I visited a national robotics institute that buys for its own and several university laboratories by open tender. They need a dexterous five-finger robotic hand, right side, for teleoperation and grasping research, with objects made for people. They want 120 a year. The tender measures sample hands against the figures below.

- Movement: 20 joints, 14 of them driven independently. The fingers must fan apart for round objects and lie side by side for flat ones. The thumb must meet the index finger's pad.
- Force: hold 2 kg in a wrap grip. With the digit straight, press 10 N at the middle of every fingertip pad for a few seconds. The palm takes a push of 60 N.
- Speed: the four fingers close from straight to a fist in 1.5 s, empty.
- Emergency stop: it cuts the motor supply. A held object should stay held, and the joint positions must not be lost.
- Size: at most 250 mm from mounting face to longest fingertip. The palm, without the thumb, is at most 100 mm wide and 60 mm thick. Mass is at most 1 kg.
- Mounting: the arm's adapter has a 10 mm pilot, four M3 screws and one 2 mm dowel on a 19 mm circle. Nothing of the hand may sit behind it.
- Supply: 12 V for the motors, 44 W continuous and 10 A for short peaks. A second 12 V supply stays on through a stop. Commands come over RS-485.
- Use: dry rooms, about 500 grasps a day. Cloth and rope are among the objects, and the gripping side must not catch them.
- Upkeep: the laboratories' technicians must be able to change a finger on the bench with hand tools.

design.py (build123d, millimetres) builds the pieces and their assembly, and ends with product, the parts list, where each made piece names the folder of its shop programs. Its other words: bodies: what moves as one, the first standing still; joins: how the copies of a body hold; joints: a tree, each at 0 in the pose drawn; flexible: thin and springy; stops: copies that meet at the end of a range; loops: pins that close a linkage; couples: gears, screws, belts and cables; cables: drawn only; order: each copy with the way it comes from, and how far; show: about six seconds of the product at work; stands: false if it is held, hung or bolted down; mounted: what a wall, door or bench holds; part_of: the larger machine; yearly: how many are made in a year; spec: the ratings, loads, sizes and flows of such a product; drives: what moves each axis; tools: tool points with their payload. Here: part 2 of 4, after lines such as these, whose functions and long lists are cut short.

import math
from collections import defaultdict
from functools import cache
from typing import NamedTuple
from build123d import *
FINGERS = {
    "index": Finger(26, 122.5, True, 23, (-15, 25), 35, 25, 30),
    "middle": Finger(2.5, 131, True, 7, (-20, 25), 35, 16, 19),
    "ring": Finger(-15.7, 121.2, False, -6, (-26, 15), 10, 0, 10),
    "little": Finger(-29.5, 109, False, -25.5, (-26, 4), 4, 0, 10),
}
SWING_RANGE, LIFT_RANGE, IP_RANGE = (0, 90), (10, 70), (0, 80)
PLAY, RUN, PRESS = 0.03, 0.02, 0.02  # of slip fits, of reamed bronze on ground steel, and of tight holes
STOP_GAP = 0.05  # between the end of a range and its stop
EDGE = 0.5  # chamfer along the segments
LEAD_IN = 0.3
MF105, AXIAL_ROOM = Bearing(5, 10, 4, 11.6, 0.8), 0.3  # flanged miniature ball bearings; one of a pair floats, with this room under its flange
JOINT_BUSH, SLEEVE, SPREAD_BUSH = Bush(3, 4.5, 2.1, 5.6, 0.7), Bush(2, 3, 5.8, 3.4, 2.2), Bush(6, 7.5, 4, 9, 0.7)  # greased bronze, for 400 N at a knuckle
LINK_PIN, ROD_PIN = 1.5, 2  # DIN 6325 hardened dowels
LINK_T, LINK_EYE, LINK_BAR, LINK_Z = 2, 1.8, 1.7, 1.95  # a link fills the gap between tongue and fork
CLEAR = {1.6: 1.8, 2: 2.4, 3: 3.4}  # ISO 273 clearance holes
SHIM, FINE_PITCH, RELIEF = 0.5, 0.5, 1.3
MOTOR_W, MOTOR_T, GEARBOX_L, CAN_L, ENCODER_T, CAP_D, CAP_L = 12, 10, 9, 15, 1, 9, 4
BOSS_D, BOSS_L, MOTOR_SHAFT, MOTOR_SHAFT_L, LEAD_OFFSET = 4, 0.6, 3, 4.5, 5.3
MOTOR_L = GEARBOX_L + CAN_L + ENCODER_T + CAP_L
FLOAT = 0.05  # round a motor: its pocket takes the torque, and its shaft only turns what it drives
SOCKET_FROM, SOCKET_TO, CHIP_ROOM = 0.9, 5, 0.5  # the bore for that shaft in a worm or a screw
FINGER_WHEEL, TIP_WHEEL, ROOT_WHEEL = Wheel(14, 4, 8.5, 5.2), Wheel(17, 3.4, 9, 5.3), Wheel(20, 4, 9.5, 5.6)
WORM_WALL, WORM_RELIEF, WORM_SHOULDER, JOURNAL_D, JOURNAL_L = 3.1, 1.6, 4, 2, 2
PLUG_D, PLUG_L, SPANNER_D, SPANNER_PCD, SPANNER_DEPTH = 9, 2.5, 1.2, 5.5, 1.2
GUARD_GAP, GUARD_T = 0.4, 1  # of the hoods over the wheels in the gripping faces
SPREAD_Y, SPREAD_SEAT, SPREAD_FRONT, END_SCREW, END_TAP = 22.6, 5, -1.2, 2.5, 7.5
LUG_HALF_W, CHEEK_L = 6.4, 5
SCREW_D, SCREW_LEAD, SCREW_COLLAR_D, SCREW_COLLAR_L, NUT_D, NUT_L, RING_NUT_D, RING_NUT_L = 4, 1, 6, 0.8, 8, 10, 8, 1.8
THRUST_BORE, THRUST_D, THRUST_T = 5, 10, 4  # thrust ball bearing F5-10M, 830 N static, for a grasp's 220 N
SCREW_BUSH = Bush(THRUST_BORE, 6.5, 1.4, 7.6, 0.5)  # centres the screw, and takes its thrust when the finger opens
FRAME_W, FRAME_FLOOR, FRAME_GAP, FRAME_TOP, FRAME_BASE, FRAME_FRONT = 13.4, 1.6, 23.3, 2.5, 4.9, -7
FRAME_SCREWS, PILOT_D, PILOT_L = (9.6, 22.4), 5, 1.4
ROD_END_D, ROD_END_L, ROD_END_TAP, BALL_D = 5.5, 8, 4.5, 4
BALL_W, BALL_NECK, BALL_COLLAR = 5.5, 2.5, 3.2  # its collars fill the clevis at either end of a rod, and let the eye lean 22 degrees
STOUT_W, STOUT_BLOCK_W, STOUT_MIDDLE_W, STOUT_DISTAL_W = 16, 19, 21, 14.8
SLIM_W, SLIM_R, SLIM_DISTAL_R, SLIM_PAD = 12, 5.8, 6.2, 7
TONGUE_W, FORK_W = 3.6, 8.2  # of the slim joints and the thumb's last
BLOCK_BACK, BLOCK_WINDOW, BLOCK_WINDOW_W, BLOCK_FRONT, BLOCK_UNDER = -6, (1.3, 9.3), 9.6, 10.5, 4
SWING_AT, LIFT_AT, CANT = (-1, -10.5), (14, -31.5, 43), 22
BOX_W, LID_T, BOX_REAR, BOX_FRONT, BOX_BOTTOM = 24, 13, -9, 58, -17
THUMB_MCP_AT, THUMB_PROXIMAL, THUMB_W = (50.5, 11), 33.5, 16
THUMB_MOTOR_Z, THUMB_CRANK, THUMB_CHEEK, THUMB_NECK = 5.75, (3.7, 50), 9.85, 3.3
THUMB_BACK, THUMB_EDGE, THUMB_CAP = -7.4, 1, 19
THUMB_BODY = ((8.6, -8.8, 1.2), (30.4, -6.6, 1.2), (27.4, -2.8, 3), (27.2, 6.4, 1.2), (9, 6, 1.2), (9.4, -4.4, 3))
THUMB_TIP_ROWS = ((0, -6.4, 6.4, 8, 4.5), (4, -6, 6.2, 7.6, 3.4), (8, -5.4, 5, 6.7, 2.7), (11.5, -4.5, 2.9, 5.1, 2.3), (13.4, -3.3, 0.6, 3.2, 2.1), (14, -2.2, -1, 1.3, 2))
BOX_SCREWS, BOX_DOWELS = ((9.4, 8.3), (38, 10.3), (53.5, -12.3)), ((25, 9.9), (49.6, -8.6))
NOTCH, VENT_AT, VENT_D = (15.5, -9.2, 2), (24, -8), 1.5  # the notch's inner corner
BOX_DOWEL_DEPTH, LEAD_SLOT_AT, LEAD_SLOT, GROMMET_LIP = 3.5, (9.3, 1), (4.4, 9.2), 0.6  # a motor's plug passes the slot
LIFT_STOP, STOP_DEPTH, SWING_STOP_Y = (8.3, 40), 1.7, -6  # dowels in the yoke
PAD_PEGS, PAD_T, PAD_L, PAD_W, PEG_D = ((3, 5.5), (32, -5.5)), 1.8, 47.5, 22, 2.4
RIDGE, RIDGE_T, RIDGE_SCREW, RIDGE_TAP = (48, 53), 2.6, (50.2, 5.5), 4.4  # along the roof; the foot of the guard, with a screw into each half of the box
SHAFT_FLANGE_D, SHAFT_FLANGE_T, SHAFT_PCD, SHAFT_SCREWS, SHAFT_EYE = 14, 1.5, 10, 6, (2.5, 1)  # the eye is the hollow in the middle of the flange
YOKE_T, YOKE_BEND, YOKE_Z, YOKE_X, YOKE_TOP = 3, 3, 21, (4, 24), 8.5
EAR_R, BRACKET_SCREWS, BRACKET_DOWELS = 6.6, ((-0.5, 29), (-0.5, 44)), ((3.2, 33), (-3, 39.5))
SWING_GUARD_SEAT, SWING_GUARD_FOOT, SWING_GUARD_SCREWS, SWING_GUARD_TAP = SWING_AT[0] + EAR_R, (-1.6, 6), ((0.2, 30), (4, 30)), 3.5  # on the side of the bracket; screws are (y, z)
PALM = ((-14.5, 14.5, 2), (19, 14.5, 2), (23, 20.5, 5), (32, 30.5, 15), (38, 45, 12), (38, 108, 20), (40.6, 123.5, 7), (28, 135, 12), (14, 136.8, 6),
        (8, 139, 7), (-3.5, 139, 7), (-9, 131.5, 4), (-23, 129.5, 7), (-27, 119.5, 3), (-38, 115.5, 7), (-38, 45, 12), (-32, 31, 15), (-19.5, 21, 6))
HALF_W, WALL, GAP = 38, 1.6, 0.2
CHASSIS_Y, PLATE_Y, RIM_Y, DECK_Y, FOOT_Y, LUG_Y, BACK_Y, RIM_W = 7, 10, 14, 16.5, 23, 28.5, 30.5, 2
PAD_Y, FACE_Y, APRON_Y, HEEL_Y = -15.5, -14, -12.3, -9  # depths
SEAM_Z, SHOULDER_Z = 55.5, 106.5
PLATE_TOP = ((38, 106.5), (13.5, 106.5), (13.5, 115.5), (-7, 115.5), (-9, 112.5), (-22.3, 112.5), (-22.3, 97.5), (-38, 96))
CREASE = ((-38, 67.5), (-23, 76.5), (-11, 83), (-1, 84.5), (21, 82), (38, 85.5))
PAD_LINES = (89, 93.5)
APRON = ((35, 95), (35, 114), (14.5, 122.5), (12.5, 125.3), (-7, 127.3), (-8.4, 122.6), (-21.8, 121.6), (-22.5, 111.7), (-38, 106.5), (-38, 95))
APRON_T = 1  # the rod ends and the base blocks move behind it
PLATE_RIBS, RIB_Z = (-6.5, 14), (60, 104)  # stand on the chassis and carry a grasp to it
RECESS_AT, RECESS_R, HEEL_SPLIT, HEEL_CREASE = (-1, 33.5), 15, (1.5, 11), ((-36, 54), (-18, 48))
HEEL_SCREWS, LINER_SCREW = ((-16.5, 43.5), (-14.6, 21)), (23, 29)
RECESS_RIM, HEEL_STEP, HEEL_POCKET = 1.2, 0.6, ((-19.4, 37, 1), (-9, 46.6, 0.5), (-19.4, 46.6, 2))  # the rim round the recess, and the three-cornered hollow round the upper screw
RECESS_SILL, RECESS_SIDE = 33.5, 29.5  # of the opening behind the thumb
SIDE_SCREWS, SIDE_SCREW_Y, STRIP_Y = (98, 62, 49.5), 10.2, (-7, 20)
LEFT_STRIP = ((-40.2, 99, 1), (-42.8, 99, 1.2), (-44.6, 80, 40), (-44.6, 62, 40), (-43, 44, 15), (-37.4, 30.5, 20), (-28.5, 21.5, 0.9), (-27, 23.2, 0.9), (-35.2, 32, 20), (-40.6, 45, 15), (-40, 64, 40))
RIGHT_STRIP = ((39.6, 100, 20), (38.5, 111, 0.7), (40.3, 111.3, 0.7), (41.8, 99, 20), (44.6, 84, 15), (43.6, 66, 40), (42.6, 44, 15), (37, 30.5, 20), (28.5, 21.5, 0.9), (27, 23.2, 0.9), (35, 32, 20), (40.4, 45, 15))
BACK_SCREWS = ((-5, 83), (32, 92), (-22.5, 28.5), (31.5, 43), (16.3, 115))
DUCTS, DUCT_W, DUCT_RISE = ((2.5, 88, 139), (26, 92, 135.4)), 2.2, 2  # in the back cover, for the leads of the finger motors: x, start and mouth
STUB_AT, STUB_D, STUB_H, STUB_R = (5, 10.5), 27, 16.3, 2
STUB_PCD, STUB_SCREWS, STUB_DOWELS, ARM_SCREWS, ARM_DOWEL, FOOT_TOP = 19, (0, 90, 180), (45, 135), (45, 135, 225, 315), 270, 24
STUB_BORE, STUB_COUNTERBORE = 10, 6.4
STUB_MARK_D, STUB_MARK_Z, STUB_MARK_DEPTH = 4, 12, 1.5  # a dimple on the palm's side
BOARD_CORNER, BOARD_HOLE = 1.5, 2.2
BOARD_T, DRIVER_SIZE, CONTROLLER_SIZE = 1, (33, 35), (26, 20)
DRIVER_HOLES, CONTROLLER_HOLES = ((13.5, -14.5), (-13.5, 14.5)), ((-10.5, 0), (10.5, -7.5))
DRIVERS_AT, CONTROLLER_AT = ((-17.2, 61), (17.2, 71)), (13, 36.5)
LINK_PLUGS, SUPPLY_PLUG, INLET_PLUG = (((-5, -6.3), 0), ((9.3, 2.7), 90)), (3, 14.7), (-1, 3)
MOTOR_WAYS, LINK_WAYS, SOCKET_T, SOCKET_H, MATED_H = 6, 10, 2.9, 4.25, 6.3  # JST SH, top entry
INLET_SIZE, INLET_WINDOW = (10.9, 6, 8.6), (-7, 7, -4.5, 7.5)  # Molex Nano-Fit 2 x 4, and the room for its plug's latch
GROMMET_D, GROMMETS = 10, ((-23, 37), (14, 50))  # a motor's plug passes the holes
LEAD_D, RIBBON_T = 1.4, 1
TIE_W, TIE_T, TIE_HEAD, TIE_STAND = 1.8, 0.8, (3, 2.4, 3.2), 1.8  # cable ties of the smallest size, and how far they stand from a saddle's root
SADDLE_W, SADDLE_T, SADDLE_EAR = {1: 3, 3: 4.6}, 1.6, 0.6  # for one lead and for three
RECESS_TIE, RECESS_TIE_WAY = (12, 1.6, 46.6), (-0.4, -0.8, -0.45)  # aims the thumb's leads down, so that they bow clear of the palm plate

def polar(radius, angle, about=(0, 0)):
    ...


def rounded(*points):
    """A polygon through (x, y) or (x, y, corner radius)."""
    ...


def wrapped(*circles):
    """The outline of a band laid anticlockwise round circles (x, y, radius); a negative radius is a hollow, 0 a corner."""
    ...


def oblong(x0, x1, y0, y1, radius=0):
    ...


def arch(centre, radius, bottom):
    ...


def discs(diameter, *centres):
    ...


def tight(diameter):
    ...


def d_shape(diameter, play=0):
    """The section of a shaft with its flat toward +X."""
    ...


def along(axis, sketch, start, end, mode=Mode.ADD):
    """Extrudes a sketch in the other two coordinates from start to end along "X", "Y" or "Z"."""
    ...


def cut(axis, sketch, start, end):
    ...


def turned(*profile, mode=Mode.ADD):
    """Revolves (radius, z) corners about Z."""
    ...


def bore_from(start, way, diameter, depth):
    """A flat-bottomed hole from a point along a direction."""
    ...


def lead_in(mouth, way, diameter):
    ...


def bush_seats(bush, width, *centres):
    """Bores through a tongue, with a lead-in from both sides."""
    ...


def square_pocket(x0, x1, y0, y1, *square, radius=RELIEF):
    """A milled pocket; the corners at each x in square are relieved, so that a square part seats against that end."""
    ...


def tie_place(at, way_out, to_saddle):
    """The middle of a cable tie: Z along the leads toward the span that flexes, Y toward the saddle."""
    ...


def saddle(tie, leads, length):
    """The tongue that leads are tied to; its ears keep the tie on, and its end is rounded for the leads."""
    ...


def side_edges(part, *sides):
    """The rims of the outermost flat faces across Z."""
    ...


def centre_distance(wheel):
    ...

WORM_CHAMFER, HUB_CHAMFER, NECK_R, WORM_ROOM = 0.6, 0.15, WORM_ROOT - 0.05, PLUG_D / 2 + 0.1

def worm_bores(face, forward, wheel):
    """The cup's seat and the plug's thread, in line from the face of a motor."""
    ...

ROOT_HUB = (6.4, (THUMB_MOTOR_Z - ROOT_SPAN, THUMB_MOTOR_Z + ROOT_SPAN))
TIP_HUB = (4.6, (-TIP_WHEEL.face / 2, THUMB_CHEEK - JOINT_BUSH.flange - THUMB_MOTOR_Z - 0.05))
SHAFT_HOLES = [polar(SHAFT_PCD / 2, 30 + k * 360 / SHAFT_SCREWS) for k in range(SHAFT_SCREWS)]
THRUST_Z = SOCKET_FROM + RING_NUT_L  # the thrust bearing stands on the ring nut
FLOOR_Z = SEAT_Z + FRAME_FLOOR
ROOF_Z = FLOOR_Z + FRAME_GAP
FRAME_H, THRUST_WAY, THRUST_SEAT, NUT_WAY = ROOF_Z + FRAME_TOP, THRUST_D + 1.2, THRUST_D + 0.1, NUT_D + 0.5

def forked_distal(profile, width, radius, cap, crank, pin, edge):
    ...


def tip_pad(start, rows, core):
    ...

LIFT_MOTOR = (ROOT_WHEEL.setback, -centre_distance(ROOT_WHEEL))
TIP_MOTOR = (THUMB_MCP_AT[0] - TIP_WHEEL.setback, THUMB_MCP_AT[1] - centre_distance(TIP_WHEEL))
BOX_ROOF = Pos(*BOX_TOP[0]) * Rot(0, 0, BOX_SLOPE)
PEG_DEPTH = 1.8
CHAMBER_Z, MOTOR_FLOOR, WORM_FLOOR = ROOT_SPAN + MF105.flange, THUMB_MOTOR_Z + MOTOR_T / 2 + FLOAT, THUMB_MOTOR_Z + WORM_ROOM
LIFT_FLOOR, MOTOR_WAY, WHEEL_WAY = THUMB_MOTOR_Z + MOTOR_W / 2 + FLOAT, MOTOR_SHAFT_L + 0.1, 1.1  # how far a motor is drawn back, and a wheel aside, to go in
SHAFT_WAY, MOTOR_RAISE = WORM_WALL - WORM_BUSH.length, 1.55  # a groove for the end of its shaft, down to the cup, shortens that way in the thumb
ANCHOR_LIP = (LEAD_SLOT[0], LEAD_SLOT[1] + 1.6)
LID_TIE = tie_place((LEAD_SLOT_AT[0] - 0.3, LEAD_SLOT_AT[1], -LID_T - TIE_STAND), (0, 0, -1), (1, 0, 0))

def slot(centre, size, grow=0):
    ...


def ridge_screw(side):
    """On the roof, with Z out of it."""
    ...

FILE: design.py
def box_half(side, thickness, *cheek):
    """Either half of the thumb box: side 1 is the one beside the yoke, and its lift bearing floats. The halves meet at z = 0.
    A motor goes in raised, and drops in front of a step in the floor."""
    (mcp_x, mcp_y), (face, axis), (lift_face, lift_axis) = THUMB_MCP_AT, TIP_MOTOR, LIFT_MOTOR
    plug, tail, neck, wide, narrow = face + TIP_WHEEL.plug, face - MOTOR_L - 2 * FLOAT, mcp_y - THUMB_NECK - 0.02, MOTOR_W / 2 + FLOAT, MOTOR_T / 2 + FLOAT
    front, rear, lift_tail = plug + PLUG_L, lift_face - ROOT_WHEEL.plug - PLUG_L, lift_face + MOTOR_L + 2 * FLOAT  # the rear steps in to its plug, and clears the swing worm's housing
    seat, shoulder = (MF105.slip, CHAMBER_Z + AXIAL_ROOM) if side > 0 else (MF105.seat, CHAMBER_Z)
    on_roof = lambda length, radius: (*tuple((BOX_ROOF * Pos(length, -radius)).position)[:2], radius)
    pocket = lambda sketch, depth: cut("Z", sketch, *sorted((0, side * depth)))
    with BuildPart() as half:
        along("Z", wrapped(on_roof(1, 1), (BOX_REAR + 1, -2, 1), (rear - 3, -5.5, -3), (rear + 1.5, BOX_BOTTOM + 1.5, 1.5), (BOX_FRONT - 4.5, BOX_BOTTOM + 4.5, 4.5), (BOX_FRONT - 3, -9.8, 2.5), (front - 1.2, -6, -1.7), (front - 1, -3.2, 1),
                           (front - 1, neck, 1), *cheek, on_roof(RIDGE[1] + 1, -1.7)), *sorted((0, side * thickness)))
        chamfer(side_edges(half.part, -1 if side > 0 else 0), EDGE)
        pocket(wrapped((0, 0, ROOT_WHEEL.room / 2), (0, WHEEL_WAY, ROOT_WHEEL.room / 2)) if side < 0 else discs(MF105.flange_d + 0.6, (0, 0)), shoulder)
        pocket(oblong(6.7, tail + 2, axis - wide, axis + CAP_D / 2 + 0.2, RELIEF), CHAMBER_Z)  # for the leads
        pocket(square_pocket(tail, face, axis - wide, axis + wide, face, tail), MOTOR_FLOOR)
        pocket(oblong(face - 3, face + SHAFT_WAY, axis - 2.6, axis + 2.6, RELIEF), MOTOR_FLOOR)
        pocket(square_pocket(face + WORM_WALL, plug, axis - WORM_ROOM, axis + WORM_ROOM, face + WORM_WALL), WORM_FLOOR)
        pocket([*discs(TIP_WHEEL.room, THUMB_MCP_AT), oblong(mcp_x - TIP_WHEEL.room / 2, mcp_x, mcp_y, 25), oblong(mcp_x, 70, neck, 25)], THUMB_CHEEK)
        worm_bores((face, axis, side * THUMB_MOTOR_Z), (1, 0, 0), TIP_WHEEL)
        pocket(discs(seat, (0, 0)) + discs(JOINT_BUSH.seat, THUMB_MCP_AT), thickness)
        lead_in((0, 0, side * shoulder), (0, 0, side), seat)
        lead_in((*THUMB_MCP_AT, side * THUMB_CHEEK), (0, 0, side), JOINT_BUSH.seat)
        for x, z in PAD_PEGS:
            if z * side > 0:
                peg = BOX_ROOF * Pos(x - BOX_REAR, 0, z)
                bore_from(peg.position, -peg.y_axis.direction, PEG_D + 0.1, PEG_DEPTH)
        bore_from(ridge_screw(side).position, -BOX_ROOF.y_axis.direction, 1.6, RIDGE_TAP)
        if side > 0:
            pocket(oblong(lift_face - 1.5, 20, lift_axis - narrow - 0.3, axis - wide + 1, RELIEF), LIFT_FLOOR - THUMB_MOTOR_Z * 2)  # the lift motor stands this far out of the lid
            pocket([oblong(17, 46.5, lift_axis - narrow - 0.3, lift_axis + narrow, 1.6), oblong(6.7, 16.5, -7.8, axis, RELIEF), oblong(12, 20, -7.8, lift_axis + narrow, RELIEF)], CHAMBER_Z)  # its lead turns back here
            cut("Y", oblong(-20, NOTCH[0], NOTCH[2], BOX_W, 2.1), BOX_BOTTOM, NOTCH[1])  # notch over the yoke's foot
            cut("Z", lift_groove(), thickness - STOP_DEPTH, thickness)
            pocket(discs(VENT_D, VENT_AT), thickness)
            pocket(discs(1.6, *BOX_SCREWS), 7)
            pocket(discs(tight(LINK_PIN), *BOX_DOWELS), BOX_DOWEL_DEPTH)
        else:
            pocket(square_pocket(lift_face, lift_tail, lift_axis - narrow, lift_axis + narrow, lift_face, lift_tail), LIFT_FLOOR)
            pocket(oblong(lift_face - SHAFT_WAY, lift_face + 3, lift_axis - 2.6, lift_axis + 2.6, RELIEF), LIFT_FLOOR)
            pocket(oblong(lift_tail - 5, lift_tail + MOTOR_WAY + 1, lift_axis - narrow, lift_axis + narrow, RELIEF), LIFT_FLOOR - 2.2)
            pocket(square_pocket(lift_face - ROOT_WHEEL.plug, lift_face - WORM_WALL, lift_axis - WORM_ROOM, lift_axis + WORM_ROOM, lift_face - WORM_WALL), WORM_FLOOR)
            worm_bores((lift_face, lift_axis, -THUMB_MOTOR_Z), (-1, 0, 0), ROOT_WHEEL)
            pocket(slot(LEAD_SLOT_AT, ANCHOR_LIP), LIFT_FLOOR)
            pocket([slot(LEAD_SLOT_AT, LEAD_SLOT), *discs(CLEAR[1.6], *BOX_SCREWS)], thickness)
            cut("Z", discs(3.2, *BOX_SCREWS), -thickness, 2 - thickness)
            pocket(discs(LINK_PIN + RUN, *BOX_DOWELS), BOX_DOWEL_DEPTH)
    return half.part


def lift_groove():
    """The yoke's dowel runs in it, and stops the lift at both ends."""
    radius, angle = LIFT_STOP
    middle = [angle - lift for lift in (LIFT_RANGE[1], sum(LIFT_RANGE) / 2, LIFT_RANGE[0])]
    return Face(Wire([Edge.make_three_point_arc(*(polar(radius, at) for at in middle))]).offset_2d(ROD_PIN / 2 + STOP_GAP))


@cache
def make_thumb_box():
    return box_half(1, BOX_W / 2, (THUMB_MCP_AT[0] + 2.2, THUMB_MCP_AT[1] - 1.5, 5.4))


@cache
def make_thumb_lid():
    return box_half(-1, LID_T, (THUMB_MCP_AT[0] + 1, THUMB_MCP_AT[1] - 0.5, 4.1))


@cache
def make_lead_anchor():
    """Lines the slot in the lid; the leads go in sideways once their plugs have passed, and the lips at its ends take their pull."""
    (x, y, _), half = LID_TIE.position, LEAD_D / 2
    with BuildPart() as anchor:
        along("Z", slot(LEAD_SLOT_AT, LEAD_SLOT, -0.1), -LID_T, -LIFT_FLOOR)
        along("Z", slot(LEAD_SLOT_AT, ANCHOR_LIP, -0.1), -LIFT_FLOOR, 0.8 - LIFT_FLOOR)
        cut("Z", [oblong(x - half - 0.1, x + half, y - 3 * half - 0.1, y + 3 * half + 0.1, 0.4), oblong(0, x, y - half, y + half)], -LID_T, 0)
        saddle(LID_TIE, 3, TIE_STAND)
    return anchor.part


@cache
def make_thumb_cover():
    """Lies on the box's roof: y = 0 underneath, x from the box's rear."""
    with BuildPart() as cover:
        along("Y", oblong(0, PAD_L, -PAD_W / 2, PAD_W / 2, 2), 0, PAD_T)
        fillet(cover.faces().sort_by(Axis.Y)[-1].edges(), 1)
        along("Y", discs(PEG_D - 0.2, *((x - BOX_REAR, z) for x, z in PAD_PEGS)), 0.4 - PEG_DEPTH, 0)
    return cover.part


THUMB_FORK_R, THUMB_TONGUE_R, THUMB_DISC_R = 5.8, 5.2, 6.4  # the disc closes the slot in the guard
SCREEN_T, SCREEN_ARC = 0.7, (62, 138)  # and a rim on it closes the link's share of that slot
TONGUE_IN = THUMB_MOTOR_Z - TIP_WHEEL.face / 2 - 0.05  # up to each wheel


RIDGE_FLOOR = 1  # under the heads of the guard's screws


@cache
def make_thumb_guard():
    """A hood over both wheels, from the ridge on the roof to the front wall, with a slot for tongue and link."""
    # It stands 4 mm high in the notch between the ridge and the first segment
    (x, y), inner, side, roof = THUMB_MCP_AT, TIP_WHEEL.outside / 2 + GUARD_GAP, THUMB_MOTOR_Z + TIP_WHEEL.face / 2 + GUARD_GAP, BOX_ROOF * oblong(0, RIDGE[1] + 5, -10, 0)
    foot, half = y - THUMB_NECK + GAP, side + GUARD_T
    with BuildPart() as guard:
        along("Z", arch(THUMB_MCP_AT, inner + GUARD_T, foot), -half, half)
        along("Z", BOX_ROOF * rounded((RIDGE[0], 0), (RIDGE[1], 0), (RIDGE[1], RIDGE_T, 0.8), (RIDGE[0], RIDGE_T, 0.8)), -PAD_W / 2, PAD_W / 2)
        cut("Z", [roof & oblong(0, x - TIP_WHEEL.room / 2 + GAP, 0, 25), arch(THUMB_MCP_AT, TIP_HUB[0] / 2 + GUARD_GAP, foot), oblong(x - 10, x, foot, y)], -half, half)
        cut("Z", arch(THUMB_MCP_AT, inner, foot), -side, side)
        cut("Z", oblong(x - THUMB_TONGUE_R - GUARD_GAP, x + 10, foot, y + 10), -LINK_Z - LINK_T - GAP, TONGUE_W / 2 + GUARD_GAP)
        for screw in map(ridge_screw, (-1, 1)):
            extrude(screw * discs(CLEAR[1.6], (0, 0))[0], amount=RIDGE_T, mode=Mode.SUBTRACT)
            extrude(screw * Pos(0, 0, RIDGE_FLOOR) * wrapped((0, 0, 1.7), (-3, 0, 1.7)), amount=5, mode=Mode.SUBTRACT)
    return guard.part


@cache
def make_thumb_proximal():
    """Straight, its neck rests on the front wall of the box, and the last segment on the corner of its tongue."""
    half, tongue, r, corner = THUMB_W / 2, TONGUE_W / 2, THUMB_TONGUE_R, THUMB_PROXIMAL + THUMB_TONGUE_R + 0.28
    neck = ((0, 0, THUMB_DISC_R), (6.4, -THUMB_NECK - 1.6, -1.6), (11, -THUMB_NECK, 0), (11, r, 0), (4.3, r + 1.6, -1.6))
    with BuildPart() as segment:
        along("Z", rounded(*THUMB_BODY), -half, half)
        chamfer(side_edges(segment.part), THUMB_EDGE)
        along("Z", wrapped((11, -r, 0), (corner - 0.5, 0.5 - r, 0.5), (corner - 0.5, 0, 0.5), (THUMB_PROXIMAL, 0, r), (11, r, 0)), -tongue, tongue)
        along("Z", wrapped(*neck), -tongue, tongue)
        along("Z", discs(2 * r, (0, 0)), 0, TONGUE_IN)
        along("Z", discs(JOINT_BUSH.pin + 0.7, (0, 0)), -TONGUE_IN, 0)
        along("Z", (discs(2 * THUMB_DISC_R, (0, 0))[0] & rounded((0, 0), *(polar(10, angle) for angle in SCREEN_ARC))) - discs(2 * (THUMB_DISC_R - SCREEN_T), (0, 0)), 0.2 - TONGUE_IN, 0)
        cut("Z", oblong(3, THUMB_PROXIMAL, 1.5, 5), -half, -tongue)  # way for the link
        bush_seats(SLEEVE, TONGUE_W, (THUMB_PROXIMAL, 0))
        cut("Z", discs(tight(JOINT_BUSH.pin), (0, 0)) + discs(tight(ROD_PIN), (THUMB_CRANK[0], 0)), -half, half)
    return segment.part


@cache
def make_thumb_distal():
    _, back, pad, *_ = THUMB_TIP_ROWS[0]
    profile = wrapped((0, 0, THUMB_FORK_R), (3.5, THUMB_BACK + 1, 2), (THUMB_CAP - 1.1, back + 1.1, 1.1), (THUMB_CAP - 1.1, pad - 1.1, 1.1))
    return forked_distal(profile, THUMB_W, THUMB_TONGUE_R, THUMB_CAP, THUMB_CRANK, ROD_PIN, THUMB_EDGE)


@cache
def make_thumb_pad():
    return tip_pad(THUMB_CAP, THUMB_TIP_ROWS, make_thumb_distal())


YOKE_FOLD = 90 - CANT
LIFT_PLANE = Pos(*LIFT_AT) * Rot(90 + CANT, 0, 0)  # Z along the lift axis
CHEEK_IN = BOX_W / 2 + SHIM
CHEEK_MID = (LIFT_PLANE * Pos(0, 0, CHEEK_IN)).position
CHEEK_DROP = (CHEEK_MID.Z - YOKE_Z - YOKE_T - YOKE_BEND * (1 - math.sin(math.radians(CANT)))) / math.cos(math.radians(CANT))  # from the lift axis down to the bend
BEND_Y = CHEEK_MID.Y + CHEEK_DROP * math.sin(math.radians(CANT)) + YOKE_BEND * math.cos(math.radians(CANT))  # where the foot's flat ends


SWING_STOP = (SWING_AT[0] + EAR_R + ROD_PIN / 2 + STOP_GAP, SWING_STOP_Y)  # it meets the side of the bracket


def yoke_foot():
    left, right = YOKE_X
    return wrapped((left, BEND_Y, 0), (right, BEND_Y, 0), (right - 4, BEND_Y + 5, 4), (*SWING_STOP, 2.6), (*SWING_AT, SHAFT_FLANGE_D / 2), (left - 2, SWING_AT[1] - 9.2, -2))


def yoke_cheek():
    left, right = (x - LIFT_AT[0] for x in YOKE_X)
    return rounded((left, -CHEEK_DROP), (right, -CHEEK_DROP), (right, YOKE_TOP, 5), (left, YOKE_TOP, 2))


@cache
def make_thumb_yoke():
    with BuildPart() as yoke:
        along("Z", yoke_foot(), YOKE_Z, YOKE_Z + YOKE_T)
        bend = Plane.XZ.offset(-BEND_Y) * oblong(*YOKE_X, YOKE_Z, YOKE_Z + YOKE_T)
        revolve(bend, Axis((0, BEND_Y, YOKE_Z + YOKE_T + YOKE_BEND), (-1, 0, 0)), YOKE_FOLD)
        extrude(LIFT_PLANE * Pos(0, 0, CHEEK_IN) * yoke_cheek(), amount=YOKE_T)
        for at, way in yoke_seats():
            bore_from(at.position, way, MF105.bore + PLAY, YOKE_T)
            for hole in SHAFT_HOLES:
                bore_from((at * Pos(*hole)).position, way, 1.6, YOKE_T)
        for at, way in yoke_stops():
            bore_from(at, way, tight(ROD_PIN), YOKE_T)
    return yoke.part


def yoke_stops():
    """Where the dowels that stop swing and lift go in, and the ways they point."""
    return (Vector(*SWING_STOP, YOKE_Z), Vector(0, 0, 1)), ((LIFT_PLANE * Pos(*polar(*LIFT_STOP), CHEEK_IN + YOKE_T)).position, -LIFT_PLANE.z_axis.direction)


def yoke_seats():
    """Where the flanges of the swing shaft and the lift shaft bear, and the ways the shafts point."""
    seats = Pos(*SWING_AT, YOKE_Z), LIFT_PLANE * Pos(0, 0, CHEEK_IN + YOKE_T) * Rot(180, 0, 0)
    return [(at, at.z_axis.direction) for at in seats]


BRACKET_Z = YOKE_Z + YOKE_T + SHIM
SWING_WHEEL_Z = BRACKET_Z + BOX_W / 2 - THUMB_MOTOR_Z
SWING_MOTOR = (SWING_AT[0] - centre_distance(ROOT_WHEEL), SWING_AT[1] + ROOT_WHEEL.setback)
EAR_T = MF105.width - MF105.flange
HOUSING_R, HOUSING_SIDE, DOWEL_DEPTH = THUMB_MOTOR_Z + 0.5, 5.5, 4.5  # from the worm's axis
HOUSING_FRONT = SWING_MOTOR[1] - ROOT_WHEEL.plug - PLUG_L


@cache
def make_thumb_bracket():
    """Two ears for the swing shaft, and beside them the housing of its worm. The upper bearing floats."""
    (x, y), (axis, face), top, z = SWING_AT, SWING_MOTOR, BRACKET_Z + BOX_W, SWING_WHEEL_Z
    left, side, seat, motor = axis - HOUSING_R, axis + HOUSING_SIDE, face - WORM_WALL, MOTOR_T / 2 + FLOAT
    gap, guard, plug_edge, wall = y + ROOT_WHEEL.room / 2 + 0.2, y - ROOT_WHEEL.room / 2, axis + PLUG_D / 2 + 0.4, face - ROOT_WHEEL.plug - 0.35
    with BuildPart() as bracket:
        along("Z", wrapped((x, y, EAR_R), (x + EAR_R, CHASSIS_Y, 0), (side, CHASSIS_Y, 0), (side - 1.6, seat, -1.6)), BRACKET_Z, top)
        cut("Y", oblong(-20, 20, BRACKET_Z + EAR_T, top - EAR_T + AXIAL_ROOM), y - EAR_R, gap)
        along("Y", rounded((left, z - HOUSING_R, 4), (side, z - HOUSING_R), (side, z + HOUSING_R), (left, z + HOUSING_R, 4)), HOUSING_FRONT, CHASSIS_Y)
        along("Z", oblong(plug_edge, HEEL_SPLIT[0], guard - 0.9, guard), z - HOUSING_R, z + HOUSING_R)  # guard in front of the wheel
        along("Z", oblong(side, HEEL_SPLIT[0], guard, y), BRACKET_Z, BRACKET_Z + EAR_T)
        cut("X", oblong(y - EAR_R, y, BRACKET_Z + EAR_T, z + WORM_ROOM, 1.6), plug_edge, side)  # room for its teeth beside the plug
        cut("X", square_pocket(wall, seat, z - WORM_ROOM, z + WORM_ROOM, seat), left, x - MF105.outside / 2 - 1.3)  # window for the worm
        cut("X", [oblong(wall, seat, BRACKET_Z + EAR_T, z + WORM_ROOM, RELIEF), *discs(2 * RELIEF, (seat - 0.6, BRACKET_Z + EAR_T + RELIEF))], left, side)
        cut("Y", oblong(left - 5, axis + MOTOR_W / 2 + RELIEF + 0.1, z - motor, z + motor, RELIEF), face, CHASSIS_Y)
        worm_bores((axis, face, z), (0, -1, 0), ROOT_WHEEL)
        cut("Z", discs(MF105.seat, SWING_AT), BRACKET_Z, z)
        cut("Z", discs(MF105.slip, SWING_AT), z, top)
        cut("Y", discs(3, *BRACKET_SCREWS), CHASSIS_Y - 7.5, CHASSIS_Y)
        cut("Y", discs(tight(ROD_PIN), *BRACKET_DOWELS), CHASSIS_Y - DOWEL_DEPTH, CHASSIS_Y)
        cut("X", discs(1.6, *SWING_GUARD_SCREWS), SWING_GUARD_SEAT - SWING_GUARD_TAP, SWING_GUARD_SEAT)
    return bracket.part


@cache
def make_swing_guard():
    """A hood over the thumb's side of the swing wheel, open toward the worm; its foot is screwed to the side of the bracket."""
    # The thumb swings round it, and the dowel that stops the swing passes underneath
    (x, y), z, inner, half = SWING_AT, SWING_WHEEL_Z, ROOT_WHEEL.outside / 2 + GUARD_GAP, ROOT_WHEEL.face / 2 + GUARD_GAP
    outer, bottom, top, split, room = inner + GUARD_T, z - half - GUARD_T, z + half + GUARD_T, HEEL_SPLIT[0] + GAP, ROOT_WHEEL.room / 2
    seat, (step, end) = SWING_GUARD_SEAT, SWING_GUARD_FOOT
    behind = oblong(0, seat, y, end + 1)  # the bracket stands here
    with BuildPart() as guard:
        along("Z", wrapped((x, y, outer), (x + outer, end, 0), (x - outer, end, 0)) & oblong(split, 25, -25, 25), bottom, top)
        along("Z", oblong(x, split + 1, y - room + GAP, y + room - GAP), z + half, top)  # the roof reaches in to the wheel's axis
        cut("Z", [*discs(2 * inner, SWING_AT), behind], z - half, z + half)
        cut("Z", [*discs(2 * (EAR_R + GUARD_GAP), SWING_AT), behind], bottom, z - half)
        cut("Z", [*discs(ROOT_HUB[0] + 2 * GUARD_GAP, SWING_AT), oblong(0, seat, y + room, end + 1)], z + half, top)
        cut("X", oblong(step, end + 1, bottom - 1, top + 1), seat + GUARD_T, x + outer + 1)  # room for the screws' heads
        cut("X", discs(CLEAR[1.6], *SWING_GUARD_SCREWS), seat, seat + GUARD_T)
    return guard.part


# ---- Palm

@cache
def palm_outline(inset=0):
    outline = rounded(*PALM)
    return offset(outline, -inset, mode=Mode.PRIVATE).face() if inset else outline


def spread_motor(finger):
    """In the x-z plane: the face of a finger's spread motor, and the way it points."""
    worm = polar(centre_distance(FINGER_WHEEL), -finger.worm_lean, (finger.x, finger.z))
    return polar(-FINGER_WHEEL.setback, 90 - finger.worm_lean, worm), polar(1, 90 - finger.worm_lean)


def spread_plan(finger):
    """The same as a place in that plane, with y along the motor."""
    return Pos(*spread_motor(finger)[0]) * Rot(0, 0, -finger.worm_lean)


def home_spread(finger):
    return FINGERS["index"].spread_range[1] if finger.stout else -FINGERS["little"].spread_range[0]


def frame_z(finger):
    """The face of a knuckle's motor: at the end of its spread, the base block lies on the top of the drive frame."""
    lean, half = math.radians(home_spread(finger)), (STOUT_BLOCK_W if finger.stout else SLIM_W) / 2
    drop = min(BLOCK_UNDER * math.cos(lean) + half * math.sin(lean), BLOCK_UNDER / math.cos(lean) + FRAME_W / 2 * math.tan(lean))
    return finger.z - drop - 0.02 - FRAME_H


def board_holes(at, holes):
    """A board lies with its parts toward the back, so that its y runs toward -z."""
    return [(at[0] + x, at[1] - y) for x, y in holes]


BOARD_SCREWS = [hole for at in DRIVERS_AT for hole in board_holes(at, DRIVER_HOLES)] + board_holes(CONTROLLER_AT, CONTROLLER_HOLES)
FRAME_HOLES = [(finger.x, frame_z(finger) + z) for finger in FINGERS.values() for z in FRAME_SCREWS]
TAIL_PINS = [(finger.x - (1 if finger.stout else 0.3), frame_z(finger) - MOTOR_L - 2 * FLOAT - ROD_PIN / 2) for finger in FINGERS.values()]  # keep the knuckles' motors on their screws
STUB_HOLES, STUB_PINS = ([polar(STUB_PCD / 2, angle, STUB_AT) for angle in angles] for angles in (STUB_SCREWS, STUB_DOWELS))
CHASSIS_HALF_W = HALF_W - WALL - GAP
SIDE_TAP, SIDE_LUG_Y = 5.5, 12.8
SIDE_BARS = ((-40, -29.5, 44, 76), (29.5, 40, 42, 65))  # carry the side screws
RIM_WEBS = ((-20, 25, 10, FOOT_TOP), (-40, -31, 37.5, 49), (29.5, 40, 83, 106), (28.5, 40, 33, 46), (23.5, 40, 41.5, 46.5), (-6, -2.7, 75.5, 83), (11, 21, 112.5, 122))  # tie the posts to the rim and the deck
DECK = ((-45, 96), (-17.4, 91.2, 1), (-15.4, 101.1, 0.5), (-19.2, 101.8, 2.1), (-18.4, 106.7, 2.1), (-3.6, 103.2, 1), (-1.6, 115.8, 2.1), (11.8, 111.8, 1), (13, 121, 2.1), (20.2, 121, 2.1), (19.8, 109.3, 1), (32, 102.4, 1), (45, 110), (45, 145), (-45, 145))  # carries the spread drives
FINGER_BACKS = rounded((11, 145), (11, 134.6), (18, 132.6), (19.6, 130.1, 2.6), (29, 129.6, 4), (45, 118), (45, 145))  # the index swings through here
KNUCKLE_WAY, KNUCKLE_WAY_DEPTH = (13.6, 24, 130.6, 142, 2.1), 3.8  # and, when it is straight, through this step in the front
LUG_GUSSET, LUG_WEB = ((37, 122), (36.8, 114), (38.2, 118.6, 4), (41, 120)), ((-1, 125.6), (-1, 123.9), (1.8, 122), (2.8, 124.8))  # fill corners that no cutter reaches


def spread_lugs(finger):
    """The plan of the walls for a spread worm's bearing and plug, with the cheeks that hold its motor."""
    # The wall of the index's plug stands 2 mm out of the palm's outline
    return [spread_plan(finger) * oblong(-LUG_HALF_W, LUG_HALF_W, *span, 0.5) for span in ((-CHEEK_L, WORM_WALL), (FINGER_WHEEL.plug, FINGER_WHEEL.plug + PLUG_L))]


@cache
def make_chassis():
    inset, motor = WALL + GAP, MOTOR_T / 2 + FLOAT
    outline = (palm_outline(inset) - FINGER_BACKS).face()
    with BuildPart() as chassis:
        along("Y", outline, CHASSIS_Y, RIM_Y)
        cut("Y", (palm_outline(inset + RIM_W) - Pos(0, -RIM_W) * FINGER_BACKS).face(), PLATE_Y, RIM_Y)
        along("Y", rounded(*DECK) & outline, PLATE_Y, DECK_Y)
        for finger in FINGERS.values():
            along("Y", spread_lugs(finger), CHASSIS_Y, LUG_Y)
        along("Y", rounded(*LUG_GUSSET), CHASSIS_Y, DECK_Y)
        along("Y", rounded(*LUG_WEB), DECK_Y, LUG_Y)
        along("Y", [oblong(*bar, 1) & outline for bar in SIDE_BARS], PLATE_Y, SIDE_LUG_Y)
        heel_pad = wrapped((*BACK_SCREWS[2], 2.75), (-26, 20, 1), (*HEEL_SCREWS[1], 2.5))
        along("Y", discs(5, *BOARD_SCREWS) + [face & outline for face in (heel_pad, *discs(5.5, *BACK_SCREWS), *(oblong(*web) for web in RIM_WEBS))], PLATE_Y, RIM_Y)
        along("Y", oblong(-7.5, 17.5, STUB_H, FOOT_TOP, 0.5) & outline, PLATE_Y, FOOT_Y)
        for finger in FINGERS.values():
            (x, z), (way_x, way_z) = spread_motor(finger)
            room = wrapped((finger.x, finger.z, FINGER_WHEEL.room / 2), (*polar(-WHEEL_WAY, -finger.worm_lean, (finger.x, finger.z)), FINGER_WHEEL.room / 2))
            cut("Y", [room, *(spread_plan(finger) * Rot(0, 0, 90) * face for face in square_pocket(-MOTOR_L, 0, -motor, motor, 0))], DECK_Y, LUG_Y)
            worm_bores((x, SPREAD_Y, z), (way_x, 0, way_z), FINGER_WHEEL)
            cut("Y", discs(SPREAD_BUSH.seat, (finger.x, finger.z)), CHASSIS_Y, DECK_Y)
            lead_in((finger.x, CHASSIS_Y, finger.z), (0, 1, 0), SPREAD_BUSH.seat)
            lead_in((finger.x, DECK_Y, finger.z), (0, -1, 0), SPREAD_BUSH.seat)
        cut("Y", discs(CLEAR[2], *FRAME_HOLES) + discs(CLEAR[3], *BRACKET_SCREWS) + discs(2, *BOARD_SCREWS, *BACK_SCREWS, *HEEL_SCREWS, LINER_SCREW), CHASSIS_Y, RIM_Y)
        cut("Y", oblong(*KNUCKLE_WAY), CHASSIS_Y, CHASSIS_Y + KNUCKLE_WAY_DEPTH)
        cut("Y", discs(PILOT_D, *FRAME_HOLES), CHASSIS_Y, CHASSIS_Y + PILOT_L + 0.1)
        cut("Y", discs(tight(ROD_PIN), *TAIL_PINS) + discs(ROD_PIN + RUN, *BRACKET_DOWELS) + discs(GROMMET_D, *GROMMETS), CHASSIS_Y, RIM_Y)
        cut("Y", Pos(SWING_MOTOR[0], SWING_WHEEL_Z) * oblong(-MOTOR_W / 2 - 0.9, MOTOR_W / 2 + 0.9, -motor - 0.7, motor + 0.7, 2.6), CHASSIS_Y, RIM_Y)
        for side in (-1, 1):
            cut("X", discs(2, *((SIDE_SCREW_Y, z) for z in SIDE_SCREWS)), side * CHASSIS_HALF_W, side * (CHASSIS_HALF_W - SIDE_TAP))
        cut("Z", discs(3, *STUB_HOLES) + discs(ROD_PIN + RUN, *STUB_PINS), STUB_H, FOOT_TOP)
    return chassis.part


ARM_TAP, STUB_WEB = 8, 3


@cache
def make_wrist_stub():
    """About its own axis. The arm's adapter takes the end face by a pilot in the 10 H7 bore, four M3 on a circle of 19 and a 2 mm dowel."""
    r, bore, on_circle = STUB_D / 2, STUB_BORE / 2, lambda angles: [polar(STUB_PCD / 2, angle) for angle in angles]
    with BuildPart() as stub:
        turned((bore + LEAD_IN, 0), (r, 0, STUB_R), (r, STUB_H - LEAD_IN), (r - LEAD_IN, STUB_H), (bore, STUB_H), (bore, LEAD_IN))
        cut("Z", discs(CLEAR[3], *on_circle(STUB_SCREWS)), 0, STUB_H)
        cut("Z", discs(STUB_COUNTERBORE, *on_circle(STUB_SCREWS)), 0, STUB_H - STUB_WEB)
        cut("Z", discs(tight(ROD_PIN), *on_circle(STUB_DOWELS)), STUB_H - DOWEL_DEPTH, STUB_H)
        cut("Z", discs(3, *on_circle(ARM_SCREWS)), 0, ARM_TAP)
        cut("Z", discs(2, *on_circle([ARM_DOWEL])), 0, 5)
        bore_from((0, -r, STUB_MARK_Z), (0, 1, 0), STUB_MARK_D, STUB_MARK_DEPTH)
    return stub.part

def side_holes(*sides, heights=SIDE_SCREWS):
    for side in sides:
        cut("X", discs(CLEAR[2], *((SIDE_SCREW_Y, z) for z in heights)), side * CHASSIS_HALF_W, side * 50)


@cache
def make_palm_pad():
    """Rubber, so that a grasp holds."""
    with BuildSketch() as outline:
        with BuildLine():
            Spline(*CREASE)
            Polyline(CREASE[-1], *PLATE_TOP, CREASE[0])
        make_face()
    with BuildPart() as pad:
        along("Y", outline.face(), PAD_Y, FACE_Y)
        chamfer(pad.faces().sort_by(Axis.Y)[0].edges(), 0.9)
        cut("Y", [oblong(-22 if z > 90 else -30, 35, z - 0.3, z + 0.3) for z in PAD_LINES], PAD_Y, PAD_Y + 0.3)
    return pad.part


@cache
def make_palm_plate():
    with BuildPart() as plate:
        along("Y", rounded((-HALF_W, SEAM_Z), (HALF_W, SEAM_Z), *PLATE_TOP), FACE_Y, APRON_Y)
        along("Y", rounded(*APRON), APRON_Y, APRON_Y + APRON_T)
        for side in (-1, 1):
            for inside, start in ((HALF_W - WALL, APRON_Y), (CHASSIS_HALF_W, CHASSIS_Y)):
                along("Y", oblong(*sorted((side * inside, side * HALF_W)), SEAM_Z, SHOULDER_Z), start, RIM_Y)
        along("Y", oblong(-HALF_W, HALF_W, SEAM_Z, SEAM_Z + WALL), APRON_Y, HEEL_Y + 1)  # closes the step down to the heel
        along("Y", [oblong(x - WALL / 2, x + WALL / 2, *RIB_Z) for x in PLATE_RIBS], APRON_Y, CHASSIS_Y)
        cut("X", rounded((FACE_Y, SEAM_Z), (FACE_Y + 1, SEAM_Z), (FACE_Y, SEAM_Z + 2.5)), -HALF_W, HALF_W)  # the thumb swings past this edge
        side_holes(-1, 1, heights=SIDE_SCREWS[:2])
    return plate.part


def heel_blank(x0, x1, screws):
    """The front and the side wall of the lower palm between x0 and x1, with a well for each screw."""
    zone = oblong(x0, x1, 0, SEAM_Z - GAP)
    along("Y", palm_outline() & zone, HEEL_Y, RIM_Y)
    cut("Y", palm_outline(WALL + GAP) & oblong(-50, 50, 0, SEAM_Z), HEEL_Y + WALL, RIM_Y)
    along("Y", [face & palm_outline() for face in discs(6.6, *screws)], HEEL_Y, CHASSIS_Y)
    cut("Y", discs(4.4, *screws), HEEL_Y, CHASSIS_Y - 2)
    cut("Y", discs(CLEAR[2], *screws), HEEL_Y, CHASSIS_Y)
    cut("Z", wrapped((*STUB_AT, STUB_D / 2 + GAP), (STUB_AT[0], BACK_Y, STUB_D / 2 + GAP)), 0, STUB_H + GAP)


@cache
def make_heel_shell():
    left, low, high, little = SWING_MOTOR[0] - HOUSING_R - GAP, BRACKET_Z - GAP, SWING_WHEEL_Z + HOUSING_R + GAP, FINGERS["little"]
    recess, rim = (discs(2 * radius, RECESS_AT)[0] for radius in (RECESS_R, RECESS_R + RECESS_RIM))
    with BuildPart() as heel:
        heel_blank(-50, HEEL_SPLIT[0], HEEL_SCREWS)
        side_holes(-1, heights=SIDE_SCREWS[2:])
        along("Y", rounded(HEEL_CREASE[0], HEEL_CREASE[1], (-12, 50), (-12, SEAM_Z - GAP), (HEEL_CREASE[0][0], SEAM_Z - GAP)), HEEL_Y - 0.6, HEEL_Y)  # the crease under the seam
        cut("Y", rounded(*HEEL_POCKET) - rim, HEEL_Y, HEEL_Y + HEEL_STEP)
        along("Y", (rim - recess) & oblong(-50, SWING_AT[0] - 7.6, 0, SEAM_Z), HEEL_Y - HEEL_STEP, HEEL_Y)
        along("X", oblong(SWING_MOTOR[1] - ROOT_WHEEL.plug - 0.5, HEEL_Y + WALL, low, high, 2), left - 1.4, left)  # closes the window of the swing worm
        cut("Y", [recess & oblong(-20, 20, high, 60), oblong(SWING_AT[0] - 7.6, 20, 17, 53.2), oblong(left, 20, low, high)], HEEL_Y - 1, HEEL_Y + WALL)
        cut("Y", Pos(little.x, frame_z(little)) * oblong(-MOTOR_W / 2 - GAP, MOTOR_W / 2, -MOTOR_L + CAP_L - GAP, 0), -MOTOR_T / 2 - GAP, RIM_Y)  # room for that knuckle's motor
        cut("Y", Pos(little.x, frame_z(little)) * oblong(-CAP_D / 2 - GAP, CAP_D / 2, -MOTOR_L - GAP, 0), -CAP_D / 2, RIM_Y)
        along("Y", oblong(-10.1, -8.6, high, 48), HEEL_Y, HEEL_Y + WALL)  # rib across the recess
    return heel.part


LINER_TIE = tie_place(RECESS_TIE, RECESS_TIE_WAY, (0, 0, -1))


@cache
def make_recess_liner():
    (x, z), (tie_x, _, tie_z) = LINER_SCREW, RECESS_TIE
    with BuildPart() as liner:
        heel_blank(HEEL_SPLIT[0] + GAP, 50, [LINER_SCREW])
        side_holes(1, heights=SIDE_SCREWS[2:])
        cut("Y", rounded((0, 17), (15, 17, 1), (15, 26, 1), (HEEL_SPLIT[1], 26), (HEEL_SPLIT[1], RECESS_SILL, 2), (RECESS_SIDE, RECESS_SILL, 5), (RECESS_SIDE, SEAM_Z), (0, SEAM_Z)), HEEL_Y, HEEL_Y + WALL)
        along("Y", rounded((x - 2, z + 2.3), (x + 2, z + 2.3), (x - 2.5, tie_z, 3), (tie_x + 1.5, tie_z), (tie_x + 1.5, tie_z - 1.5), (tie_x + 4.5, tie_z - 1.5, 1.5)), 3.2, CHASSIS_Y - 0.8)  # arm for the saddle
        saddle(LINER_TIE, 3, TIE_STAND + 1.6)
    return liner.part


BACK_BOSS, INSIDE_Y = 2, BACK_Y - WALL
DUCT_Y = INSIDE_Y + DUCT_RISE - LEAD_D / 2
DUCT_TIES = [tie_place((x, DUCT_Y, mouth + TIE_STAND), (0, 0, 1), (0, 1, 0)) for x, _, mouth in DUCTS]


@cache
def make_back_cover():
    (inlet_x, inlet_z), (left, right, up, down) = board_holes(CONTROLLER_AT, [INLET_PLUG])[0], INLET_WINDOW
    duct = lambda x, z, mouth, grow: oblong(x - DUCT_W / 2 - grow, x + DUCT_W / 2 + grow, z - grow, mouth + 5, 1 + grow)
    with BuildPart() as cover:
        along("Y", palm_outline(), RIM_Y + GAP, BACK_Y)
        fillet(cover.faces().sort_by(Axis.Y)[-1].edges(), 1.5)
        along("Y", [duct(*at, WALL) & palm_outline() for at in DUCTS], INSIDE_Y, BACK_Y + DUCT_RISE)
        cut("Y", palm_outline(WALL), RIM_Y, INSIDE_Y)
        cut("Y", [duct(*at, 0) for at in DUCTS], RIM_Y, INSIDE_Y + DUCT_RISE)
        for tie in DUCT_TIES:
            saddle(tie, 1, TIE_STAND + 2)
        for finger in FINGERS.values():
            cut("Y", spread_plan(finger) * oblong(-LUG_HALF_W - GAP, LUG_HALF_W + GAP, -CHEEK_L - GAP, FINGER_WHEEL.plug + PLUG_L + GAP), RIM_Y, INSIDE_Y)
            along("Y", [spread_plan(finger) * oblong(x - 1.2, x + 1.2, -MOTOR_L - 2.2, -MOTOR_L - GAP) for x in (-2.3, 2.3)], SPREAD_Y, INSIDE_Y)  # keep the motor on its worm
        along("Y", discs(CAP_D - 2, (SWING_MOTOR[0], SWING_WHEEL_Z)), SWING_MOTOR[1] + MOTOR_L + GAP, INSIDE_Y)  # and the swing motor on its own
        along("Y", discs(6.6, *BACK_SCREWS), RIM_Y, INSIDE_Y)
        cut("Y", discs(4.4, *BACK_SCREWS), RIM_Y + BACK_BOSS, BACK_Y)
        cut("Y", discs(CLEAR[2], *BACK_SCREWS), RIM_Y, BACK_Y)
        cut("Y", oblong(CHASSIS_HALF_W, 45, LUG_GUSSET[1][1], LUG_GUSSET[0][1]), RIM_Y, DECK_Y + GAP)
        cut("Z", discs(STUB_D + 2 * GAP, STUB_AT), 0, STUB_H + GAP)
        cut("Y", oblong(inlet_x + left, inlet_x + right, inlet_z - down, inlet_z - up, 1), INSIDE_Y, BACK_Y)
    return cover.part


STRIP_SEAT = 40


def side_strip(side, outline):
    with BuildPart() as strip:
        along("Y", rounded(*outline), *STRIP_Y)
        fillet(strip.faces().filter_by(Plane.XZ).edges(), 0.6)
        along("Y", oblong(*sorted((side * (HALF_W + GAP), side * 41.4)), 46, 97), RIM_Y + 2, STRIP_Y[1] - 1)  # web that closes the gap from behind
        for z in SIDE_SCREWS:
            along("X", discs(6.6, (SIDE_SCREW_Y, z)), side * HALF_W, side * 41.4)
        cut("X", discs(4.4, *((SIDE_SCREW_Y, z) for z in SIDE_SCREWS)), side * STRIP_SEAT, side * 50)
        side_holes(side)
    return strip.part


@cache
def make_left_strip():
    return side_strip(-1, LEFT_STRIP)


@cache
def make_right_strip():
    return side_strip(1, RIGHT_STRIP)


def bare_board(size, holes):
    with BuildPart() as board:
        along("Z", oblong(-size[0] / 2, size[0] / 2, -size[1] / 2, size[1] / 2, BOARD_CORNER), 0, BOARD_T)
        cut("Z", discs(BOARD_HOLE, *holes), 0, BOARD_T)
    return board.part


@cache
def make_driver_board():
    return bare_board(DRIVER_SIZE, DRIVER_HOLES)


@cache
def make_controller_board():
    return bare_board(CONTROLLER_SIZE, CONTROLLER_HOLES)


# ---- Bought parts

@cache
def make_gearmotor():
    """Gearbox, motor and encoder behind a face at z = 0. The lead leaves the encoder's board at +X."""
    w, t, can = MOTOR_W / 2, MOTOR_T / 2, -GEARBOX_L - CAN_L
    with BuildPart() as case:
        along("Z", oblong(-w, w, -t, t, 0.8), -GEARBOX_L, 0)
        along("Z", discs(MOTOR_W, (0, 0))[0] & oblong(-MOTOR_W, MOTOR_W, -t, t), can, -GEARBOX_L)
        along("Z", oblong(-w, w, -t, t, 0.8), can - ENCODER_T, can)
        along("Z", discs(CAP_D, (0, 0)), -MOTOR_L, can)
        along("Z", discs(BOSS_D, (0, 0)), 0, BOSS_L)
        cut("Z", discs(MOTOR_SHAFT + 0.04, (0, 0)), -6, BOSS_L)
    return case.part


@cache
def make_gearmotor_shaft():
    with BuildPart() as shaft:
        along("Z", discs(MOTOR_SHAFT, (0, 0)), -5.98, BOSS_L + 0.1)
        along("Z", d_shape(MOTOR_SHAFT), BOSS_L + 0.1, MOTOR_SHAFT_L)
    return shaft.part


@cache
def make_ball_screw():
    """With its end machined for a ring nut, a thrust bearing, a bush and the motor's shaft."""
    journal, collar, r, foot, top = THRUST_BORE / 2, SCREW_COLLAR_D / 2, SCREW_D / 2, FLOOR_Z + SCREW_BUSH.flange + RUN, ROOF_Z + 1
    with BuildPart() as screw:
        turned((0, SOCKET_FROM), (journal - LEAD_IN, SOCKET_FROM), (journal, SOCKET_FROM + LEAD_IN), (journal, foot), (collar, foot), (collar, foot + SCREW_COLLAR_L), (r, foot + SCREW_COLLAR_L),
               (r, top - LEAD_IN), (r - LEAD_IN, top), (0, top))
        cut("Z", d_shape(MOTOR_SHAFT, PLAY), 0, SOCKET_TO)
    return screw.part


@cache
def make_ring_nut():
    """It is run up with thread lock until the screw has no end float and still turns freely."""
    r = RING_NUT_D / 2
    with BuildPart() as nut:
        turned((THRUST_BORE / 2, SOCKET_FROM), (r, SOCKET_FROM), (r, THRUST_Z), (THRUST_BORE / 2, THRUST_Z))
        cut("Z", [oblong(-r, r, side * 3.5, side * (r + 1)) for side in (-1, 1)], SOCKET_FROM, THRUST_Z)
    return nut.part


@cache
def make_shaft_washer():
    """Of the thrust bearing; the row of balls stands on it as a ridge."""
    bore, r, top = THRUST_BORE / 2, THRUST_D / 2 - 0.1, THRUST_T * 0.7 - RUN
    with BuildPart() as washer:
        turned((bore, 0), (r, 0), (r, THRUST_T * 0.3), (r - 0.4, THRUST_T * 0.3), (r - 0.4, top), (bore + 0.5, top), (bore + 0.5, THRUST_T * 0.3), (bore, THRUST_T * 0.3))
    return washer.part


@cache
def make_housing_washer():
    bore, r = THRUST_BORE / 2 + 0.1, THRUST_D / 2
    with BuildPart() as washer:
        turned((bore, THRUST_T * 0.7), (r, THRUST_T * 0.7), (r, THRUST_T, 0.15), (bore, THRUST_T))
    return washer.part


def race(bearing, play):
    """Where the rings meet, from the flange down; the row of balls stands as a ridge on the inner ring."""
    land, ridge = ((bearing.bore + share * (bearing.outside - bearing.bore)) / 2 + play for share in (0.3, 0.7))
    middle, half = bearing.flange - bearing.width / 2, bearing.width / 5 + play
    return (land, bearing.flange), (land, middle + half), (ridge, middle + half), (ridge, middle - half), (land, middle - half), (land, bearing.flange - bearing.width)


@cache
def make_outer_ring(bearing):
    """The flange bears on its seat at z = 0."""
    with BuildPart() as ring:
        turned(*race(bearing, 0.02), (bearing.outside / 2, bearing.flange - bearing.width, 0.15), (bearing.outside / 2, 0), (bearing.flange_d / 2, 0), (bearing.flange_d / 2, bearing.flange))
    return ring.part


@cache
def make_inner_ring(bearing):
    with BuildPart() as ring:
        turned(*race(bearing, 0), (bearing.bore / 2, bearing.flange - bearing.width), (bearing.bore / 2, bearing.flange))
    return ring.part


@cache
def make_rod_end():
    """The shank points to +X, the eye is along Z."""
    with BuildPart() as end:
        Cylinder(ROD_END_D / 2, 2)
        along("X", discs(2, (0, 0)), 0, 3.2)
        along("X", discs(3, (0, 0)), 3, ROD_END_L)
        Sphere(BALL_D / 2 + 0.02, rotation=(0, 0, 180), mode=Mode.SUBTRACT)
        cut("X", discs(2, (0, 0)), ROD_END_L - ROD_END_TAP, ROD_END_L)
    return end.part


@cache
def make_rod_end_ball():
    end, neck, collar = BALL_W / 2, BALL_NECK / 2, BALL_COLLAR / 2
    with BuildPart() as ball:
        turned((0, -end), (collar, -end), (collar, 0.4 - end), (neck, 0.8 - end), (neck, end - 0.8), (collar, end - 0.4), (collar, end), (0, end))
        Sphere(BALL_D / 2)
        Cylinder((ROD_PIN + RUN) / 2, BALL_W, mode=Mode.SUBTRACT)
    return ball.part


@cache
def make_pin(diameter, length):
    """A dowel from z = 0 to length."""
    r, lead = diameter / 2, diameter / 10
    with BuildPart() as pin:
        turned((0, 0), (r - lead, 0), (r, lead), (r, length - lead), (r - lead, length), (0, length))
    return pin.part


@cache
def make_push_rod(length):
    with BuildPart() as rod:
        add(Pos(0, 0, -length) * make_pin(2, length))
    return rod.part


CAP_HEADS = {1.6: (3, 1.5), 2: (3.8, 1.5), 2.5: (4.5, 2), 3: (5.5, 2.5)}  # ISO 4762: head diameter, key


@cache
def make_cap_screw(diameter, length):
    head, key = CAP_HEADS[diameter]
    with BuildPart() as screw:
        turned((0, -length), (0.38 * diameter, -length), (diameter / 2, 0.12 * diameter - length), (diameter / 2, 0), (head / 2, 0), (head / 2, 0.9 * diameter), (head / 2 - 0.07 * diameter, diameter), (0, diameter))
        cut("Z", rounded(*(polar(key / math.sqrt(3), 60 * k) for k in range(6))), 0.45 * diameter, diameter)
    return screw.part


@cache
def make_washer(bore, outside, thickness):
    with BuildPart() as washer:
        turned((bore / 2, 0), (outside / 2, 0), (outside / 2, thickness), (bore / 2, thickness))
    return washer.part


@cache
def make_grommet(size, wall):
    """Slit, so that it goes round the leads once their plugs have passed. For a wall from z = 0 up."""
    with BuildPart() as grommet:
        along("Z", slot((0, 0), size, GROMMET_LIP), -0.6, wall + 0.6)
        cut("Z", slot((0, 0), size, GROMMET_LIP + 1) - slot((0, 0), size), 0, wall)
        cut("Z", [slot((0, 0), size, -0.15 * size[0] - 0.2), oblong(-size[0], 0, -0.05, 0.05)], -0.6, wall + 0.6)
    return grommet.part


@cache
def make_cable_tie(leads):
    """Drawn tight round a saddle and its leads, with its tail cut off."""
    half, r, back, spread = SADDLE_W[leads] / 2, LEAD_D / 2, LEAD_D / 2 + SADDLE_T, (leads - 1) * LEAD_D / 2
    corners = ((half, r, 0), (half, back, 0), (-half, back, 0), (-half, r, 0), *((x, 0, r) for x in sorted({-spread, spread})))
    width, height, length = TIE_HEAD
    with BuildPart() as tie:
        along("Z", wrapped(*((x, y, radius + TIE_T) for x, y, radius in corners)), -TIE_W / 2, TIE_W / 2)
        cut("Z", wrapped(*corners), -TIE_W / 2, TIE_W / 2)
        along("Z", oblong(-width / 2, width / 2, back + TIE_T / 2, back + TIE_T / 2 + height, 0.4), -length / 2, length / 2)
    return tie.part


def keyed(ways, play=0):
    """The section of a JST SH plug where it is in its socket."""
    w, t = (ways + 0.9) / 2 + play, 0.95 + play
    return rounded((-w, -t), (w, -t), (w, t - 0.6), (w - 0.6, t), (0.6 - w, t), (-w, t - 0.6))


@cache
def make_socket(ways):
    with BuildPart() as socket:
        along("Z", oblong(-ways / 2 - 1, ways / 2 + 1, -SOCKET_T / 2, SOCKET_T / 2), 0, SOCKET_H)
        cut("Z", keyed(ways), 1.3, SOCKET_H)
    return socket.part


@cache
def make_plug(ways):
    """As it sits in its socket."""
    with BuildPart() as plug:
        along("Z", keyed(ways), 1.3, SOCKET_H)
        along("Z", oblong(-ways / 2 - 0.5, ways / 2 + 0.5, -1.4, 1.4), SOCKET_H, MATED_H)
    return plug.part


@cache
def make_inlet():
    w, t, h = INLET_SIZE
    with BuildPart() as inlet:
        along("Z", [oblong(-w / 2, w / 2, -t / 2, t / 2), oblong(-2.1, 2.1, t / 2, t / 2 + 2.4)], 0, h)
        cut("Z", [oblong(x - 1, x + 1, y - 1, y + 1) for x in (-3.75, -1.25, 1.25, 3.75) for y in (-1.25, 1.25)] + [oblong(-1.5, 1.5, t / 2 + 0.2, t / 2 + 1.8)], 2, h)
    return inlet.part


# ---- Where each copy stands, what it moves with, and the order of assembly

PLACES, BODIES = defaultdict(list), {"palm": []}
JOINS, JOINTS, STOPS, LOOPS, COUPLES, DRIVES, ORDER = [], [], [], [], [], [], []
SHAPES, LEADS = {}, {}  # the frame of each body; where each motor's lead leaves it
FLIP = Rot(180, 0, 0)
X, Y, Z = Vector(1, 0, 0), Vector(0, 1, 0), Vector(0, 0, 1)
WORLD = Location()


def listed(vector):
    return [round(v, 4) for v in vector]


def point(at, *local):
    return (at * Pos(*local)).position if local else at.position


def way(at, local):
    return point(at, *local) - at.position


def place(piece, at, body="palm"):
    PLACES[piece].append(at)
    BODIES.setdefault(body, []).append(name := f"{piece}-{len(PLACES[piece])}")
    return name


def put(copies, at=WORLD, *moves, **more):
    """A step of the order; moves lead from the place outward, in the frame at."""
    step = {"put": copies if isinstance(copies, list) else [copies], **more}
    if len(moves) == 1:
        step |= {"from": listed(way(at, moves[0].normalized())), "travel": round(moves[0].length, 2)}
    elif moves:
        step["path"] = [listed(way(at, move)) for move in moves]
    return step


def group(name, steps):
    ORDER.append({"group": name, "steps": steps})
    return "@" + name


def hinge(name, on, moves, at, limits=None, posed=0, **more):
    joint = {"name": name, "type": "hinge", "on": on, "moves": moves, "at": listed(at.position), "axis": listed(way(at, Z)), **more}
    JOINTS.append(joint | ({"range": [round(limit - posed, 2) for limit in limits]} if limits else {}))


def bearing(at, seat, outer_body, inner_body):
    """Both rings of a flanged bearing; Z of at points out of its seat. It locates its shaft if the copy that holds it is given, and floats if not."""
    rings = [place("MF105 outer ring", at, outer_body), place("MF105 inner ring", at, inner_body)]
    if seat:
        JOINS.append([rings[0], seat, "press"])  # a transition fit with retaining compound, up to the flange
    return rings
